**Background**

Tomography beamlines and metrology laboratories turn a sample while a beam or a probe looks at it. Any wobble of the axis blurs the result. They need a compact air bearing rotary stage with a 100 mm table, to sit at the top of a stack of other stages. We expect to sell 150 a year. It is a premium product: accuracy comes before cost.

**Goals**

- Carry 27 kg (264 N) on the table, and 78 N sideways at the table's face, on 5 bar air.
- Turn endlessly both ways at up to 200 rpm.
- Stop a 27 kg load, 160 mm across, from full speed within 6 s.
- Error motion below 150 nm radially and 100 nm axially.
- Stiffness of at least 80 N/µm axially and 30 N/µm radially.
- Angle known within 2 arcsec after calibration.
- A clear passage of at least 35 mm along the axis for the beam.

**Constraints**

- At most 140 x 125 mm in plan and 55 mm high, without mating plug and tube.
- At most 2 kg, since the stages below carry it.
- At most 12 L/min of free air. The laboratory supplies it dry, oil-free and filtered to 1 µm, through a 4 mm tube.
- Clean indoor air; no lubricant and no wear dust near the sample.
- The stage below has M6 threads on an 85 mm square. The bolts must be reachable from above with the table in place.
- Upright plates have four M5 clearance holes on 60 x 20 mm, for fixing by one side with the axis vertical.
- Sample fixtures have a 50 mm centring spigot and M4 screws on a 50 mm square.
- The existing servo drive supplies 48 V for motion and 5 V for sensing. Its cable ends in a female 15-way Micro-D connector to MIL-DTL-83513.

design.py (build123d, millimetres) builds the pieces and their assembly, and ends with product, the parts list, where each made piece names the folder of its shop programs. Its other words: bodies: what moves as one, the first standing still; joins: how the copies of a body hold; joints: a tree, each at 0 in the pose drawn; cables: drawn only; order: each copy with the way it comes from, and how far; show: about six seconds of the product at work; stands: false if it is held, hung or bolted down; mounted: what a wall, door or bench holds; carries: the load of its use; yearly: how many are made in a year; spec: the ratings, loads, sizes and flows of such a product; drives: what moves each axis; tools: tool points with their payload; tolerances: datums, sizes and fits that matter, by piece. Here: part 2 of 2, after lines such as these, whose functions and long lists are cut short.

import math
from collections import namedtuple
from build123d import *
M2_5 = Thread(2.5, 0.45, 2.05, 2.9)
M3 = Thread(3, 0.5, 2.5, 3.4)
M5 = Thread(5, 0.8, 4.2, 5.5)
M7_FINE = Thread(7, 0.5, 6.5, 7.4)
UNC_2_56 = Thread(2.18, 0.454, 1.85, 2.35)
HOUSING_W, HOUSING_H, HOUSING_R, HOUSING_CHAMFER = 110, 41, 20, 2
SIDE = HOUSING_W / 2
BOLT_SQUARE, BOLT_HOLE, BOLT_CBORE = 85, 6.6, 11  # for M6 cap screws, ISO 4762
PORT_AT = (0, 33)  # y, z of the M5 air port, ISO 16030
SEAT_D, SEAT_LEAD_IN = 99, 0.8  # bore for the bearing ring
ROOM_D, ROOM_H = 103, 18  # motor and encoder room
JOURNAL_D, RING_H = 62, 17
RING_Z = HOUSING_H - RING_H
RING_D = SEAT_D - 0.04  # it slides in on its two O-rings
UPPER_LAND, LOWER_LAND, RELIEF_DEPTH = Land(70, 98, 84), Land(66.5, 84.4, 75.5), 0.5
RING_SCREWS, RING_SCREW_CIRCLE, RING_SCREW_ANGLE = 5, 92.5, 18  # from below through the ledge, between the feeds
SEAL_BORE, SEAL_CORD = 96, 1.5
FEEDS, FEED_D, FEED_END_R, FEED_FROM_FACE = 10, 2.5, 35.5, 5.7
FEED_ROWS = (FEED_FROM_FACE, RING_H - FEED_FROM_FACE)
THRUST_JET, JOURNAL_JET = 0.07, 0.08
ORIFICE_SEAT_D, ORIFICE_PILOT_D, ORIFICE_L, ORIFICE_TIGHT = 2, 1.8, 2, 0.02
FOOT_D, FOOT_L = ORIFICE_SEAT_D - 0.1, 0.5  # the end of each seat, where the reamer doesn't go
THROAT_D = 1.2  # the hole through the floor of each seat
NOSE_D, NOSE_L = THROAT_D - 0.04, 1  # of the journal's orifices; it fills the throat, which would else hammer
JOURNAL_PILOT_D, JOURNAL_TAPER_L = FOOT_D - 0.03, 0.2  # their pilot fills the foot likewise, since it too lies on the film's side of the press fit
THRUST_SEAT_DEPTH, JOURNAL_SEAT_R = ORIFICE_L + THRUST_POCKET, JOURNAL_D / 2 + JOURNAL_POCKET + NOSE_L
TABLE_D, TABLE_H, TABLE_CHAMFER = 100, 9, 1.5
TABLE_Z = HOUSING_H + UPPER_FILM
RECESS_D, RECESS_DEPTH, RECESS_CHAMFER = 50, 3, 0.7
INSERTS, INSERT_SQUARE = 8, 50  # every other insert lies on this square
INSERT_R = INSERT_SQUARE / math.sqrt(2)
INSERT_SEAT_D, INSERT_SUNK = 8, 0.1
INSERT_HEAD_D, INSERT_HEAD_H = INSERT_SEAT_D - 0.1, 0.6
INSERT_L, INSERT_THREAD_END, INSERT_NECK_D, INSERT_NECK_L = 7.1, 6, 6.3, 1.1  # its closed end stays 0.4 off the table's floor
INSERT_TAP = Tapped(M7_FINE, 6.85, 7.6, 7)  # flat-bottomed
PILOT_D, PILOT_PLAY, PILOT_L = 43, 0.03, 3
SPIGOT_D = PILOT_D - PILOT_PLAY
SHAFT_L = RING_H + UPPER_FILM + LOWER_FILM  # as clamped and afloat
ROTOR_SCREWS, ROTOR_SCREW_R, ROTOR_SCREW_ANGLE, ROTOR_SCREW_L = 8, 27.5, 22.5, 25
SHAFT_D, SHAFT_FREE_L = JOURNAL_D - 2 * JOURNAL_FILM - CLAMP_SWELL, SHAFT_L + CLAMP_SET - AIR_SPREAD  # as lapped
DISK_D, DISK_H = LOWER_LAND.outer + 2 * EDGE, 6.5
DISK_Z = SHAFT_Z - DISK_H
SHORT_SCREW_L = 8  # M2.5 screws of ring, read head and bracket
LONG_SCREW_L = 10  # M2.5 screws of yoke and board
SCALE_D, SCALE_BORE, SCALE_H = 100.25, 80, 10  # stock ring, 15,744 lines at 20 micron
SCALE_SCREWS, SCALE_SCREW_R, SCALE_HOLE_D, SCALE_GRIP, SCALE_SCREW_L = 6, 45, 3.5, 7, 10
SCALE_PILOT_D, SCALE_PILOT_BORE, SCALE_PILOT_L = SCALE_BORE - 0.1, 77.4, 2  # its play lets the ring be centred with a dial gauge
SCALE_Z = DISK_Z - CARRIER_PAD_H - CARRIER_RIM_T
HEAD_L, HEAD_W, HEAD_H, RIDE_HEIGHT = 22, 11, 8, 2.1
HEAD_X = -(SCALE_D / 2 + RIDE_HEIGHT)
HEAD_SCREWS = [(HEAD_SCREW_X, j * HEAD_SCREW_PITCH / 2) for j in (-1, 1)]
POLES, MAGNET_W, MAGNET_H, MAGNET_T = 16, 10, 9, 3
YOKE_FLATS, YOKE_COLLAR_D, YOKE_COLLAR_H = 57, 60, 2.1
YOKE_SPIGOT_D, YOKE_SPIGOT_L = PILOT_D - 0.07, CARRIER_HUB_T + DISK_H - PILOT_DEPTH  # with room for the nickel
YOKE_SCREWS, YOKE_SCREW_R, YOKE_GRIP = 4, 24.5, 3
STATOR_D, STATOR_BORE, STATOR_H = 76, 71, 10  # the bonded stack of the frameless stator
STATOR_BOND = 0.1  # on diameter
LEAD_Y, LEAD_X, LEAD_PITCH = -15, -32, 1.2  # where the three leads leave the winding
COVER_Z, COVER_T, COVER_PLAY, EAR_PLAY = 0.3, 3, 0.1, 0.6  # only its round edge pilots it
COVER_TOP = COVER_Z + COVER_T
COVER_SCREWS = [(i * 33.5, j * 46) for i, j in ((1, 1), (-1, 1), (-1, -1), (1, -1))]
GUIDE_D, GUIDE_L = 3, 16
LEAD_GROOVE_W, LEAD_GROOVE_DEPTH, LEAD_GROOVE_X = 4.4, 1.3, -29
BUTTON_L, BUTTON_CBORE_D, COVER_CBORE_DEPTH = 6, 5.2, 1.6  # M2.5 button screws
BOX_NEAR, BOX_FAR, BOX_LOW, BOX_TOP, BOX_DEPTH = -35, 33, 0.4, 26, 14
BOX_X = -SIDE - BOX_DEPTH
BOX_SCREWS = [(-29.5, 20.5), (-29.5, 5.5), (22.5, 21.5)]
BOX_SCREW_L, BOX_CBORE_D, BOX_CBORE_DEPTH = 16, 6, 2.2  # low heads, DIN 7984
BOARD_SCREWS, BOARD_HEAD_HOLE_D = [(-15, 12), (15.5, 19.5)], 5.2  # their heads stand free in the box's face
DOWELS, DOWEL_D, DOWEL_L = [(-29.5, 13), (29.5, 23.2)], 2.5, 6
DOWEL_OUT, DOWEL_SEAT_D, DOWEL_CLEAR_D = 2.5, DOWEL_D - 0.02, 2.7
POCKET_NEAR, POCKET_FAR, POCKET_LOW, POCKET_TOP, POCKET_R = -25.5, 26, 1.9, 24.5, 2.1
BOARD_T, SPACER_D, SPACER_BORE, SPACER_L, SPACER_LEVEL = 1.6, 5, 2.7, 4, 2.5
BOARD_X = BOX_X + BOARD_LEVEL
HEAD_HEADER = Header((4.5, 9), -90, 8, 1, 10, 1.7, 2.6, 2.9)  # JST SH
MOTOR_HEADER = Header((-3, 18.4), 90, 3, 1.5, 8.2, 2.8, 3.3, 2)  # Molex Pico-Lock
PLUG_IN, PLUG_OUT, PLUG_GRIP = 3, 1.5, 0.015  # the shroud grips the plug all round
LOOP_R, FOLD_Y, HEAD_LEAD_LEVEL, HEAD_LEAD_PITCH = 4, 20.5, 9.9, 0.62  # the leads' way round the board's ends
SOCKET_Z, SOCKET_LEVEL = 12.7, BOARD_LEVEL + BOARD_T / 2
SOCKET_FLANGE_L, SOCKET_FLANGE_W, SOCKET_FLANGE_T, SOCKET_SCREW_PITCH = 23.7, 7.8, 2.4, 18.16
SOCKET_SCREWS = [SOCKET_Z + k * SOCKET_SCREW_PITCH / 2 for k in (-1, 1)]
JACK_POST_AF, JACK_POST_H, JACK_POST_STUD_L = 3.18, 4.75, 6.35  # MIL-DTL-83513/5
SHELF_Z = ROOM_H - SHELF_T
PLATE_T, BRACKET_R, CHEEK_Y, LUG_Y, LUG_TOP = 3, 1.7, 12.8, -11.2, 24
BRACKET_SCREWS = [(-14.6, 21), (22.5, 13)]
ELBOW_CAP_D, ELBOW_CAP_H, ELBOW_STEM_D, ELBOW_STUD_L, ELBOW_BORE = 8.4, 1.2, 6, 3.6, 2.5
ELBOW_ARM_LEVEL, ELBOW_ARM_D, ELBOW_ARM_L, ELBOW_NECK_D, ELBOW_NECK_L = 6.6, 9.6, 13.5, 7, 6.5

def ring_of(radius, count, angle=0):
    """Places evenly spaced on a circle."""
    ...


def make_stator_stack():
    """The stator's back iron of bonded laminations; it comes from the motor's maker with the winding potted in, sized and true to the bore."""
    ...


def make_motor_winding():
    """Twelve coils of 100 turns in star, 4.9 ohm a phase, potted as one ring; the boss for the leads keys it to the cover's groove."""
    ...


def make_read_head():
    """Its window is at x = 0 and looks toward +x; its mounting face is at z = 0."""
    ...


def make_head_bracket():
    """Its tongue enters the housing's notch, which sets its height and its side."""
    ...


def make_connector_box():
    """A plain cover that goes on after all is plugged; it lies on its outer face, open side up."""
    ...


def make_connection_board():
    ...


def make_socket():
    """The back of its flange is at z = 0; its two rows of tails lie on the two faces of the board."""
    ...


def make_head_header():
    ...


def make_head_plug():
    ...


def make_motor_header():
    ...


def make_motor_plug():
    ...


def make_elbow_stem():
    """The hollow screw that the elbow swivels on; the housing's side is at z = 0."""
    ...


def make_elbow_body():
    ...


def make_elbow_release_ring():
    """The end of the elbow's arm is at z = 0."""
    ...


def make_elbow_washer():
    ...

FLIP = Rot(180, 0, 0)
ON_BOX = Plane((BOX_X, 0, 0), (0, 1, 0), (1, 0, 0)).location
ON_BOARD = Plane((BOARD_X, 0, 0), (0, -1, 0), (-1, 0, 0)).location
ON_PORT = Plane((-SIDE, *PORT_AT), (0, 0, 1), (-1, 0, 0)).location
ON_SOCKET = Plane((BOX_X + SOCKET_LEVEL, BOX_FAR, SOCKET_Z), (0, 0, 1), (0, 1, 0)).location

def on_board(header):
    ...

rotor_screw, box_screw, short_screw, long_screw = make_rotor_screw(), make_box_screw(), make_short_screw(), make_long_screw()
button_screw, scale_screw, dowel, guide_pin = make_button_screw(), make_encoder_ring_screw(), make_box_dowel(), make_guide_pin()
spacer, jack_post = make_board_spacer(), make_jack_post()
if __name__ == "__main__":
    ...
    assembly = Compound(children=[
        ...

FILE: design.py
        Location((0, 0, COVER_TOP)) * make_stator_stack(),  # Stator stack-1
        Location((0, 0, COVER_TOP)) * make_motor_winding(),  # Motor winding-1
        *[Location((x, y, COVER_Z + COVER_CBORE_DEPTH)) * FLIP * button_screw for x, y in COVER_SCREWS],  # Cover screw, thread lock
        ON_BOX * make_head_bracket(),  # Head bracket-1
        Location((HEAD_X, 0, SHELF_Z)) * make_read_head(),  # Read head-1
        *[Location((x, y, ROOM_H)) * short_screw for x, y in HEAD_SCREWS],  # Head screw
        *[ON_BOX * Pos(y, z, BOX_DEPTH - PLATE_T) * FLIP * short_screw for y, z in BRACKET_SCREWS],  # Bracket screw
        ON_BOX * make_connector_box(),  # Connector box-1
        *[ON_BOX * Pos(y, z, BOX_DEPTH - DOWEL_OUT) * dowel for y, z in DOWELS],  # Box dowel
        *[ON_BOX * Pos(y, z, BOX_CBORE_DEPTH) * FLIP * box_screw for y, z in BOX_SCREWS],  # Box screw
        ON_BOARD * Pos(Z=-BOARD_T) * make_connection_board(),  # Connection board-1
        *[ON_BOX * Pos(y, z, SPACER_LEVEL) * spacer for y, z in BOARD_SCREWS],  # Board spacer
        *[ON_BOX * Pos(y, z, SPACER_LEVEL) * FLIP * long_screw for y, z in BOARD_SCREWS],  # Board screw
        on_board(HEAD_HEADER) * make_head_header(),  # Head header-1
        on_board(HEAD_HEADER) * make_head_plug(),  # Head plug-1
        on_board(MOTOR_HEADER) * make_motor_header(),  # Motor header-1
        on_board(MOTOR_HEADER) * make_motor_plug(),  # Motor plug-1
        ON_SOCKET * make_socket(),  # Socket-1
        *[ON_SOCKET * Pos(z - SOCKET_Z, 0, SOCKET_FLANGE_T) * jack_post for z in SOCKET_SCREWS],  # Jack post, thread lock
        ON_PORT * make_elbow_washer(),  # Elbow washer-1
        ON_PORT * make_elbow_stem(),  # Elbow stem-1
        ON_PORT * make_elbow_body(),  # Elbow body-1
        ON_PORT * Pos(0, ELBOW_ARM_L, ELBOW_ARM_LEVEL) * Rot(-90, 0, 0) * make_elbow_release_ring(),  # Elbow release ring-1
    ])


# ---- Product
def copies(name, count):
    return [f"{name}-{k + 1}" for k in range(count)]


def put(names, way, travel):
    return {"put": [names] if isinstance(names, str) else names, "from": list(way), "travel": travel}


def thread(size, start, end, male=False):
    return {"male": male, "d": size.d, "pitch": size.pitch, "from": list(start), "to": list(end)}


def wire(d, colour, *through):
    return {"d": d, "finish": f"{colour} plastic", "through": [["base", list(at), list(way)] for at, way in through]}


PX, NX, PY, NY, PZ, NZ = (1, 0, 0), (-1, 0, 0), (0, 1, 0), (0, -1, 0), (0, 0, 1), (0, 0, -1)
PHASE_COLOURS = ("red", "white", "black")
SIGNAL_COLOURS = ("brown", "white", "red", "blue", "yellow", "green", "violet", "grey")


def pin_z(header, k):
    return header.at[1] + header.pitch * (k - (header.pins - 1) / 2)


def motor_lead(k):
    """Bonded into the cover's groove, then under the board and up past its near end to the header on its outer face."""
    y, z, pin = LEAD_Y + (k - 1) * LEAD_PITCH, COVER_TOP - LEAD_GROOVE_DEPTH / 2, pin_z(MOTOR_HEADER, k)
    x_plug, y_loop = BOARD_X - MOTOR_HEADER.h / 2, POCKET_NEAR + LEAD_PITCH
    x_loop, y_turn = x_plug - k * LEAD_PITCH, y_loop + LOOP_R
    return wire(1, PHASE_COLOURS[k], ((LEAD_X, y, z), NX), ((x_loop + y - y_turn, y, z), NX), ((x_loop, y_turn, z), NY),
                ((x_loop, y_loop, z + LOOP_R), PZ), ((x_loop, y_loop, pin - LOOP_R), PZ), ((x_loop, y_turn, pin), PY),
                ((x_plug, MOTOR_HEADER.at[0] - MOTOR_HEADER.front - PLUG_OUT, pin), PY))


def head_lead(k):
    """From the head's far end, round the board's edge under its tab, and back to the header on its outer face."""
    z_head, z_fold = SHELF_Z - HEAD_W + 0.5 + k * HEAD_LEAD_PITCH, POCKET_LOW + 0.5 + k * HEAD_LEAD_PITCH
    x_head, x_plug = BOX_X + HEAD_LEAD_LEVEL, BOARD_X - HEAD_HEADER.h / 2
    radius = (x_head - x_plug) / 2
    return wire(0.6, SIGNAL_COLOURS[k], ((x_head, HEAD_L / 2, z_head), PY), ((x_head, FOLD_Y, z_fold), PY), ((x_head - radius, FOLD_Y + radius, z_fold), NX),
                ((x_plug, FOLD_Y, z_fold), NY), ((x_plug, HEAD_HEADER.at[0] + HEAD_HEADER.front + PLUG_OUT, pin_z(HEAD_HEADER, k)), NY))


HARD_COAT = "#9a8c7e anodised"  # the grey-brown of undyed hard anodising
BLACK_COAT = "#18181a anodised"
ALUMINIUM = "aluminium 6061-T6"
ELBOW = "push-in banjo elbow M5, 4 mm tube, hexagon socket, swivelling, 10 bar"
STATOR = "frameless slotless three-phase motor stator 76 x 10, bonded stack with potted winding, 48 V, 0.8 A, 2.5 A peak, 0.13 N m, 0.4 N m peak"
UPPER_R, LOWER_R = UPPER_LAND.feeds / 2 + 3, LOWER_LAND.feeds / 2 + 3  # where the thrust faces are measured
LAPPED = {"place": 0.003, "flat": 0.001, "ra": 0.1}

product = {
    "name": "Direct-drive air bearing rotary stage",
    "yearly": 150,
    "pieces": {
        "Housing": {"folder": "housing", "material": ALUMINIUM, "finish": HARD_COAT},
        "Bearing ring": {"folder": "bearing_ring", "material": ALUMINIUM, "finish": HARD_COAT},
        "Table": {"folder": "table", "material": ALUMINIUM, "finish": HARD_COAT,
                  "threads": [thread(M7_FINE, (x, y, TABLE_H - INSERT_HEAD_H - INSERT_SUNK), (x, y, TABLE_H - INSERT_TAP.tap_depth)) for x, y in ring_of(INSERT_R, INSERTS)]},
        "Table insert": {"folder": "table_insert", "material": "stainless steel 303", "finish": "stainless steel",
                         "threads": [thread(M7_FINE, (0, 0, -INSERT_HEAD_H - INSERT_NECK_L), (0, 0, -INSERT_THREAD_END), male=True)]},
        "Shaft": {"folder": "shaft", "material": ALUMINIUM, "finish": HARD_COAT},
        "Thrust disk": {"folder": "thrust_disk", "material": ALUMINIUM, "finish": HARD_COAT},
        "Scale carrier": {"folder": "scale_carrier", "material": "stainless steel 303", "finish": "stainless steel"},
        "Magnet yoke": {"folder": "magnet_yoke", "material": "mild steel S235", "finish": "nickel"},
        "Bottom cover": {"folder": "bottom_cover", "material": ALUMINIUM, "finish": BLACK_COAT},
        "Head bracket": {"folder": "head_bracket", "material": ALUMINIUM, "finish": "aluminium"},
        "Connector box": {"folder": "connector_box", "material": ALUMINIUM, "finish": BLACK_COAT},
        "Connection board": {"folder": "connection_board", "material": "FR4", "finish": "green plastic"},
        "Ring seal": {"bought": f"ORING {SEAL_BORE}x{SEAL_CORD}", "material": "rubber NBR"},
        "Thrust orifice": {"bought": f"ruby orifice {THRUST_JET} mm in brass press-in body 2 x 2, length within 0.002", "material": "brass", "finish": "brass", "grams": 0.04},
        "Journal orifice": {"bought": f"ruby orifice {JOURNAL_JET} mm in brass press-in body 2 x 2 with nose {NOSE_D:g} x {NOSE_L} and pilot {JOURNAL_PILOT_D:g}, diameters within 0.005, length within 0.002",
                            "material": "brass", "finish": "brass", "grams": 0.05},
        "Magnet": {"bought": "neodymium block magnet 10 x 9 x 3, N45SH, nickel plated", "finish": "nickel", "grams": 2},
        "Stator stack": {"bought": STATOR, "material": "electrical steel M400-50A", "finish": "steel", "grams": 44},
        "Motor winding": {"bought": STATOR, "material": "copper", "finish": "copper", "grams": 31},
        "Encoder ring": {"bought": "optical encoder ring 100 x 80 x 10, 15744 lines, reference mark", "material": "stainless steel", "finish": "stainless steel", "grams": 215},
        "Read head": {"bought": "optical encoder read head, 20 micron pitch, 1 Vpp, 5 V 0.1 A", "finish": "dark grey paint", "grams": 6,
                      "threads": [thread(M2_5, (x - HEAD_X, y, 0), (x - HEAD_X, y, -HEAD_W)) for x, y in HEAD_SCREWS]},
        "Head header": {"bought": "board header JST SH, 8 pins, side entry, 1 A", "material": "PA6", "finish": "white plastic", "grams": 0.2},
        "Head plug": {"bought": "crimp plug JST SH, 8 pins, keyed, 1 A", "material": "PA6", "finish": "white plastic", "grams": 0.1},
        "Motor header": {"bought": "board header Molex Pico-Lock 1.5, 3 pins, side entry, 3 A", "material": "PA6", "finish": "black plastic", "grams": 0.2},
        "Motor plug": {"bought": "crimp plug Molex Pico-Lock 1.5, 3 pins, keyed, 3 A", "material": "PA6", "finish": "black plastic", "grams": 0.1},
        "Socket": {"bought": "Micro-D connector, 15 pins, male, metal shell, card edge, MIL-DTL-83513, 150 V, 3 A", "material": "aluminium", "finish": "nickel", "grams": 3},
        "Jack post, thread lock": {"bought": "Micro-D jack post 2-56 UNC, stud 6.35", "material": "stainless steel 303", "finish": "stainless steel", "grams": 0.4,
                                   "threads": [thread(UNC_2_56, (0, 0, 0), (0, 0, -JACK_POST_STUD_L), male=True)]},
        "Elbow stem": {"bought": ELBOW, "material": "brass", "finish": "nickel", "grams": 3.5,
                       "threads": [thread(M5, (0, 0, 0), (0, 0, -ELBOW_STUD_L), male=True)]},
        "Elbow body": {"bought": ELBOW, "material": "PBT-GF30", "finish": "#38383a plastic", "grams": 1.3},
        "Elbow release ring": {"bought": ELBOW, "material": "acetal (POM)", "finish": "#2c55a8 plastic", "grams": 0.2},
        "Elbow washer": {"bought": "captive sealing washer M5, polyamide", "material": "PA6", "finish": "black plastic", "grams": 0.02},
        "Rotor screw, thread lock": {"bought": f"ISO4762 M3x{ROTOR_SCREW_L}"},
        "Ring screw, thread lock": {"bought": f"ISO4762 M2.5x{SHORT_SCREW_L}"},
        "Yoke screw, thread lock": {"bought": f"ISO4762 M2.5x{LONG_SCREW_L}"},
        "Encoder ring screw, thread lock": {"bought": f"ISO4762 M3x{SCALE_SCREW_L}"},
        "Head screw": {"bought": f"ISO4762 M2.5x{SHORT_SCREW_L}"},
        "Bracket screw": {"bought": f"ISO4762 M2.5x{SHORT_SCREW_L}"},
        "Cover screw, thread lock": {"bought": f"ISO7380 M2.5x{BUTTON_L}", "finish": "blackened steel"},
        "Board screw": {"bought": f"ISO4762 M2.5x{LONG_SCREW_L}", "finish": "blackened steel"},
        "Box screw": {"bought": f"low head socket cap screw DIN 7984 M3x{BOX_SCREW_L}", "material": "bolt steel 23MnB4", "finish": "blackened steel", "grams": 1.1,
                      "threads": [thread(M3, (0, 0, 0), (0, 0, -BOX_SCREW_L), male=True)]},
        "Box dowel": {"bought": f"ISO2338 {DOWEL_D}x{DOWEL_L}"},
        "Guide pin": {"bought": f"ISO2338 {GUIDE_D}x{GUIDE_L}"},
        "Board spacer": {"bought": "aluminium round spacer M2.5 x 4, plain, outside 5", "material": "aluminium", "finish": "aluminium", "grams": 0.15},
    },
    "bodies": {
        "base": ["Housing-1"],
        "rotor": ["Table-1", "Shaft-1", "Thrust disk-1", "Scale carrier-1", "Magnet yoke-1", "Encoder ring-1", *copies("Table insert", INSERTS), *copies("Magnet", POLES),
                  *copies("Rotor screw, thread lock", ROTOR_SCREWS), *copies("Yoke screw, thread lock", YOKE_SCREWS), *copies("Encoder ring screw, thread lock", SCALE_SCREWS)],
    },
    "joins": [
        *[[name, "Bearing ring-1", "press"] for name in copies("Thrust orifice", 2 * FEEDS) + copies("Journal orifice", 2 * FEEDS)],
        *[[name, "Table-1", "glue"] for name in copies("Table insert", INSERTS)],
        *[[name, "Magnet yoke-1", "glue"] for name in copies("Magnet", POLES)],  # north and south outward in turn
        ["Stator stack-1", "Bottom cover-1", "glue"],
        ["Motor winding-1", "Bottom cover-1", "glue"],  # the same epoxy fills the leads' groove
        *[[name, "Bottom cover-1", "press"] for name in copies("Guide pin", 2)],
        *[[name, "Housing-1", "press"] for name in copies("Box dowel", 2)],
        *[[name, "Connection board-1", "solder"] for name in ("Head header-1", "Motor header-1", "Socket-1")],
        ["Head plug-1", "Head header-1", "press"],
        ["Motor plug-1", "Motor header-1", "press"],  # it also latches at both sides
    ],
    # The rotor floats on three air films and touches nothing; its screws clamp table and disk on the shaft's shoulders.
    # The elbow's body also swivels on its stem
    "joints": [{"name": "table", "type": "hinge", "on": "base", "moves": "rotor", "at": [0, 0, RING_Z + RING_H / 2], "axis": [0, 0, 1]}],
    "drives": [{"joint": "table", "by": ["Motor winding-1", "Magnet yoke-1"], "rated": 0.13, "peak": 0.4, "speed": 1200, "brake": False}],
    "tools": [{"on": "Table-1", "at": [0, 0, TABLE_Z + TABLE_H], "payload_kg": 27}],
    # Rails, both from the servo drive in its own cabinet, each in a screened leg of one cable:
    #   48 V, 0.8 A rated and 2.5 A peak: socket pins 3, 2 and 1 (U, V, W), board, motor plug, three leads of AWG 26, winding in star.
    #   5 V, 0.1 A: socket pins 8 (plus) and 15, board (suppressor, capacitors, lamp), head plug, read head; sine, cosine and reference pairs return on pins 7 and 14, 6 and 13, 5 and 12.
    # Pins 4 and 9 to 11 part the two, and earth the housing through board and bracket; the screens reach it through shell, jack posts and box. The drive fuses both rails.
    # Like the others of its kind the stage has no brake: the motor stops it. The stop button and the pressure switch act on the drive, which brakes with 0.4 N m
    # and cuts the torque at standstill, or after 8 s at the latest (stop category 1, IEC 60204-1). 27 kg of 160 across stop from 200 rpm in 4.6 s.
    # The air stays on. The filter set beside the drive has, in this order: regulator at 5 bar, pressure switch at 4.5 bar, check valve, 3 litre reservoir, filter.
    # If the supply fails, the reservoir keeps the bearing over 4 bar for 13 s after the switch has tripped.
    "cables": [*[motor_lead(k) for k in range(3)], *[head_lead(k) for k in range(8)]],
    "order": [
        {"put": ["Housing-1"]},
        put(copies("Box dowel", 2), NX, 10),
        # the ring is lapped and washed first; a flat punch then presses each orifice home on the floor of its seat
        {"group": "bearing", "steps": [
            {"put": ["Bearing ring-1"]},
            put(copies("Thrust orifice", FEEDS), PZ, 6),
            put(copies("Thrust orifice", 2 * FEEDS)[FEEDS:], NZ, 6),
            *[put(copies("Journal orifice", 2 * FEEDS)[k::FEEDS], (x, y, 0), 22) for k, (x, y) in enumerate(ring_of(1, FEEDS))],
            put("Ring seal-1", NZ, 8),
            put("Ring seal-2", PZ, 8)]},
        put("@bearing", PZ, 30),
        put(copies("Ring screw, thread lock", RING_SCREWS), NZ, 35),  # 0.5 N m
        put("Elbow washer-1", NX, 20),  # it comes captive on the elbow's stem
        put(["Elbow stem-1", "Elbow body-1", "Elbow release ring-1"], NX, 20),
        # the air is turned on, so that the rotor goes in afloat
        {"group": "table", "steps": [
            {"put": ["Table-1"]},
            put(copies("Table insert", INSERTS), PZ, 12),
            put("Shaft-1", NZ, 12)]},
        put("@table", PZ, 35),
        put("Thrust disk-1", NZ, 35),
        put(copies("Rotor screw, thread lock", ROTOR_SCREWS), NZ, 50),  # crosswise to ROTOR_SCREW_TORQUE; then the end float is measured
        {"group": "magnet rotor", "steps": [
            {"put": ["Magnet yoke-1"]},
            put(copies("Magnet", POLES), NZ, 15),
            put("Scale carrier-1", PZ, 15)]},
        put("@magnet rotor", NZ, 30),
        put(copies("Yoke screw, thread lock", YOKE_SCREWS), NZ, 25),
        put("Encoder ring-1", NZ, 25),
        put(copies("Encoder ring screw, thread lock", SCALE_SCREWS), NZ, 25),
        {"group": "read head", "steps": [
            {"put": ["Read head-1"]},
            put("Head bracket-1", PZ, 15),
            put(copies("Head screw", 2), PZ, 15)]},
        put("@read head", NX, 20),
        put(copies("Bracket screw", 2), NX, 15),  # then the head screws are eased, and the ride height is set with a gauge from below
        {"group": "stator", "steps": [
            {"put": ["Bottom cover-1"]},
            put(copies("Guide pin", 2), PZ, 10),
            put(["Stator stack-1", "Motor winding-1"], PZ, 10)]},
        put("@stator", NZ, 25),
        put(copies("Cover screw, thread lock", 4), NZ, 15),
        {"group": "board", "steps": [
            {"put": ["Connection board-1"]},
            put(["Head header-1", "Motor header-1"], NX, 6),
            put("Socket-1", PY, 8)]},
        put("@board", NX, 20),
        put(copies("Board spacer", 2), NX, 12),
        put(copies("Board screw", 2), NX, 15),  # they are tightened last, through the box's face
        # both headers lie open on the stage's side, and the leads are laid in plain view
        put("Head plug-1", PY, 5),
        put("Motor plug-1", NY, 5),
        put("Connector box-1", NX, 25),
        put(copies("Box screw", 3), NX, 25),
        put(copies("Jack post, thread lock", 2), PY, 15),
    ],
    "show": [
        {"move": {"table": 30}, "seconds": 0.6},
        {"move": {"table": 60}, "seconds": 0.6},
        {"move": {"table": 90}, "seconds": 0.6},
        {"move": {"table": 450}, "seconds": 2.8, "steady": True},
        {"move": {"table": 360}, "seconds": 1.4},
    ],
    # Film faces, ledge, base and mounting face are lapped after grinding: flat, round and square within 0.001.
    # Each shaft is lapped to its own ring: its diameter and its clamped length are right to that ring's within 0.001.
    "tolerances": {
        "Housing": {"general": "ISO 2768-fH", "datums": [[SIDE - 2, 0, 0], [SEAT_D / 2, 0, RING_Z + RING_H / 2]],
                    "features": [{"at": [SEAT_D / 2, 0, RING_Z + RING_H / 2], "size": "H7", "ra": 0.8},
                                 {"at": [RING_SCREW_CIRCLE / 2, 0, RING_Z], "place": 0.004, "flat": 0.001, "ra": 0.2},
                                 {"at": [ROOM_D / 2, 0, ROOM_H / 2], "size": "H8"}]},
        "Bearing ring": {"general": "ISO 2768-fH", "datums": [[LOWER_R, 0, 0], [JOURNAL_D / 2, 0, RING_H / 2]],
                         "features": [{"at": [LOWER_R, 0, 0], **LAPPED}, {"at": [UPPER_R, 0, RING_H], **LAPPED},
                                      {"at": [JOURNAL_D / 2, 0, RING_H / 2], "size": [-0.001, 0.001], "position": 0.001, "ra": 0.1},
                                      {"at": [RING_D / 2, 0, RING_H - 1], "size": "js7"},
                                      {"at": [(UPPER_LAND.feeds + THROAT_D) / 2 + 0.1, 0, RING_H - THRUST_SEAT_DEPTH], "place": 0.008},
                                      {"at": [(LOWER_LAND.feeds + THROAT_D) / 2 + 0.1, 0, THRUST_SEAT_DEPTH], "place": 0.008},
                                      {"at": [JOURNAL_SEAT_R, THROAT_D / 2 + 0.1, FEED_FROM_FACE], "place": 0.015},
                                      *[{"at": [x, y, z], "d": d, "size": "H9"} for d, r in ((THROAT_D, JOURNAL_SEAT_R - NOSE_L / 2), (FOOT_D, JOURNAL_SEAT_R + FOOT_L / 4))
                                        for x, y in ring_of(r, FEEDS) for z in FEED_ROWS]]},
        "Shaft": {"general": "ISO 2768-fH", "datums": [[ROTOR_SCREW_R, 0, 0], [SHAFT_D / 2, 0, SHAFT_L / 2]],
                  "features": [{"at": [ROTOR_SCREW_R, 0, 0], **LAPPED}, {"at": [ROTOR_SCREW_R, 0, SHAFT_L], **LAPPED},
                               {"at": [SHAFT_D / 2, 0, SHAFT_L / 2], "size": [-0.001, 0.001], "position": 0.001, "ra": 0.1},
                               *[{"at": [SPIGOT_D / 2, 0, z], "size": "js5", "position": 0.01} for z in (-PILOT_L / 2, SHAFT_L + PILOT_L / 2)]]},
        "Table": {"general": "ISO 2768-fH", "datums": [[UPPER_R, 0, 0], [PILOT_D / 2, 0, PILOT_L / 2]],
                  "features": [{"at": [UPPER_R, 0, 0], **LAPPED}, {"at": [RECESS_D / 2 + 3, 0, TABLE_H], "place": 0.004, "flat": 0.001, "ra": 0.2},
                               {"at": [PILOT_D / 2, 0, PILOT_L / 2], "size": "H7"}, {"at": [RECESS_D / 2, 0, TABLE_H - RECESS_DEPTH / 2], "size": "H7", "position": 0.04}]},
        "Thrust disk": {"general": "ISO 2768-fH", "datums": [[LOWER_R, 0, DISK_H], [PILOT_D / 2, 0, DISK_H / 2]],
                        "features": [{"at": [LOWER_R, 0, DISK_H], **LAPPED}, {"at": [LOWER_R, 0, 0], "place": 0.01},
                                     {"at": [PILOT_D / 2, 0, DISK_H / 2], "size": "H7"}]},
        "Scale carrier": {"general": "ISO 2768-fH", "datums": [[PILOT_D / 2 + 1, 0, 0], [PILOT_D / 2, 0, -1]],
                          "features": [{"at": [PILOT_D / 2, 0, -1], "size": "H7"}, {"at": [SCALE_BORE / 2 + 2, 0, SCALE_Z - DISK_Z], "place": 0.02},
                                       {"at": [SCALE_PILOT_D / 2, 0, SCALE_Z - DISK_Z - 1], "size": "js7"}]},
        "Magnet yoke": {"general": "ISO 2768-fH", "datums": [[YOKE_COLLAR_D / 2 - 2, 0, 0], [YOKE_SPIGOT_D / 2, 0, YOKE_SPIGOT_L / 2]],
                        "features": [{"at": [YOKE_SPIGOT_D / 2, 0, YOKE_SPIGOT_L / 2], "size": "js7"}]},
        "Bottom cover": {"general": "ISO 2768-fH", "datums": [[SCALE_SCREW_R, 0, COVER_T], [(ROOM_D - COVER_PLAY) / 2, 0, COVER_T / 2]],
                         "features": [{"at": [(ROOM_D - COVER_PLAY) / 2, 0, COVER_T / 2], "size": "js8"},
                                      {"at": [(STATOR_D + STATOR_BOND) / 2, 0, COVER_T + 1], "size": "H8", "position": 0.05}]},
    },
    "carries": [{"on": ["Table-1"], "newtons": 264}],
    "stands": False,
    "mounted": ["Housing-1"],
    "spec": {
        "size": [HOUSING_W + BOX_DEPTH, HOUSING_W, HOUSING_H + TABLE_H],
        "grams": 1600,
        "volts": 48,
        "rpm": 200,
        "loads": [{"on": "Table-1", "newtons": 78, "way": [1, 0, 0], "at": [0, 0, TABLE_Z + TABLE_H]}, {"in": "Bearing ring-1", "bar": 5}],
        "mates": [["Housing-1", f"holes {BOLT_SQUARE}"]],
        # up to the inlet of one orifice; from the 40 orifices the air goes on through the films and the vents
        "flows": [{"of": "air", "bar": 5, "in": [-SIDE - ELBOW_ARM_LEVEL, PORT_AT[0] + ELBOW_ARM_L - 2, PORT_AT[1]],
                   "out": [UPPER_LAND.feeds / 2, 0, HOUSING_H - ORIFICE_L / 2], "bore": 1}],
    },
}
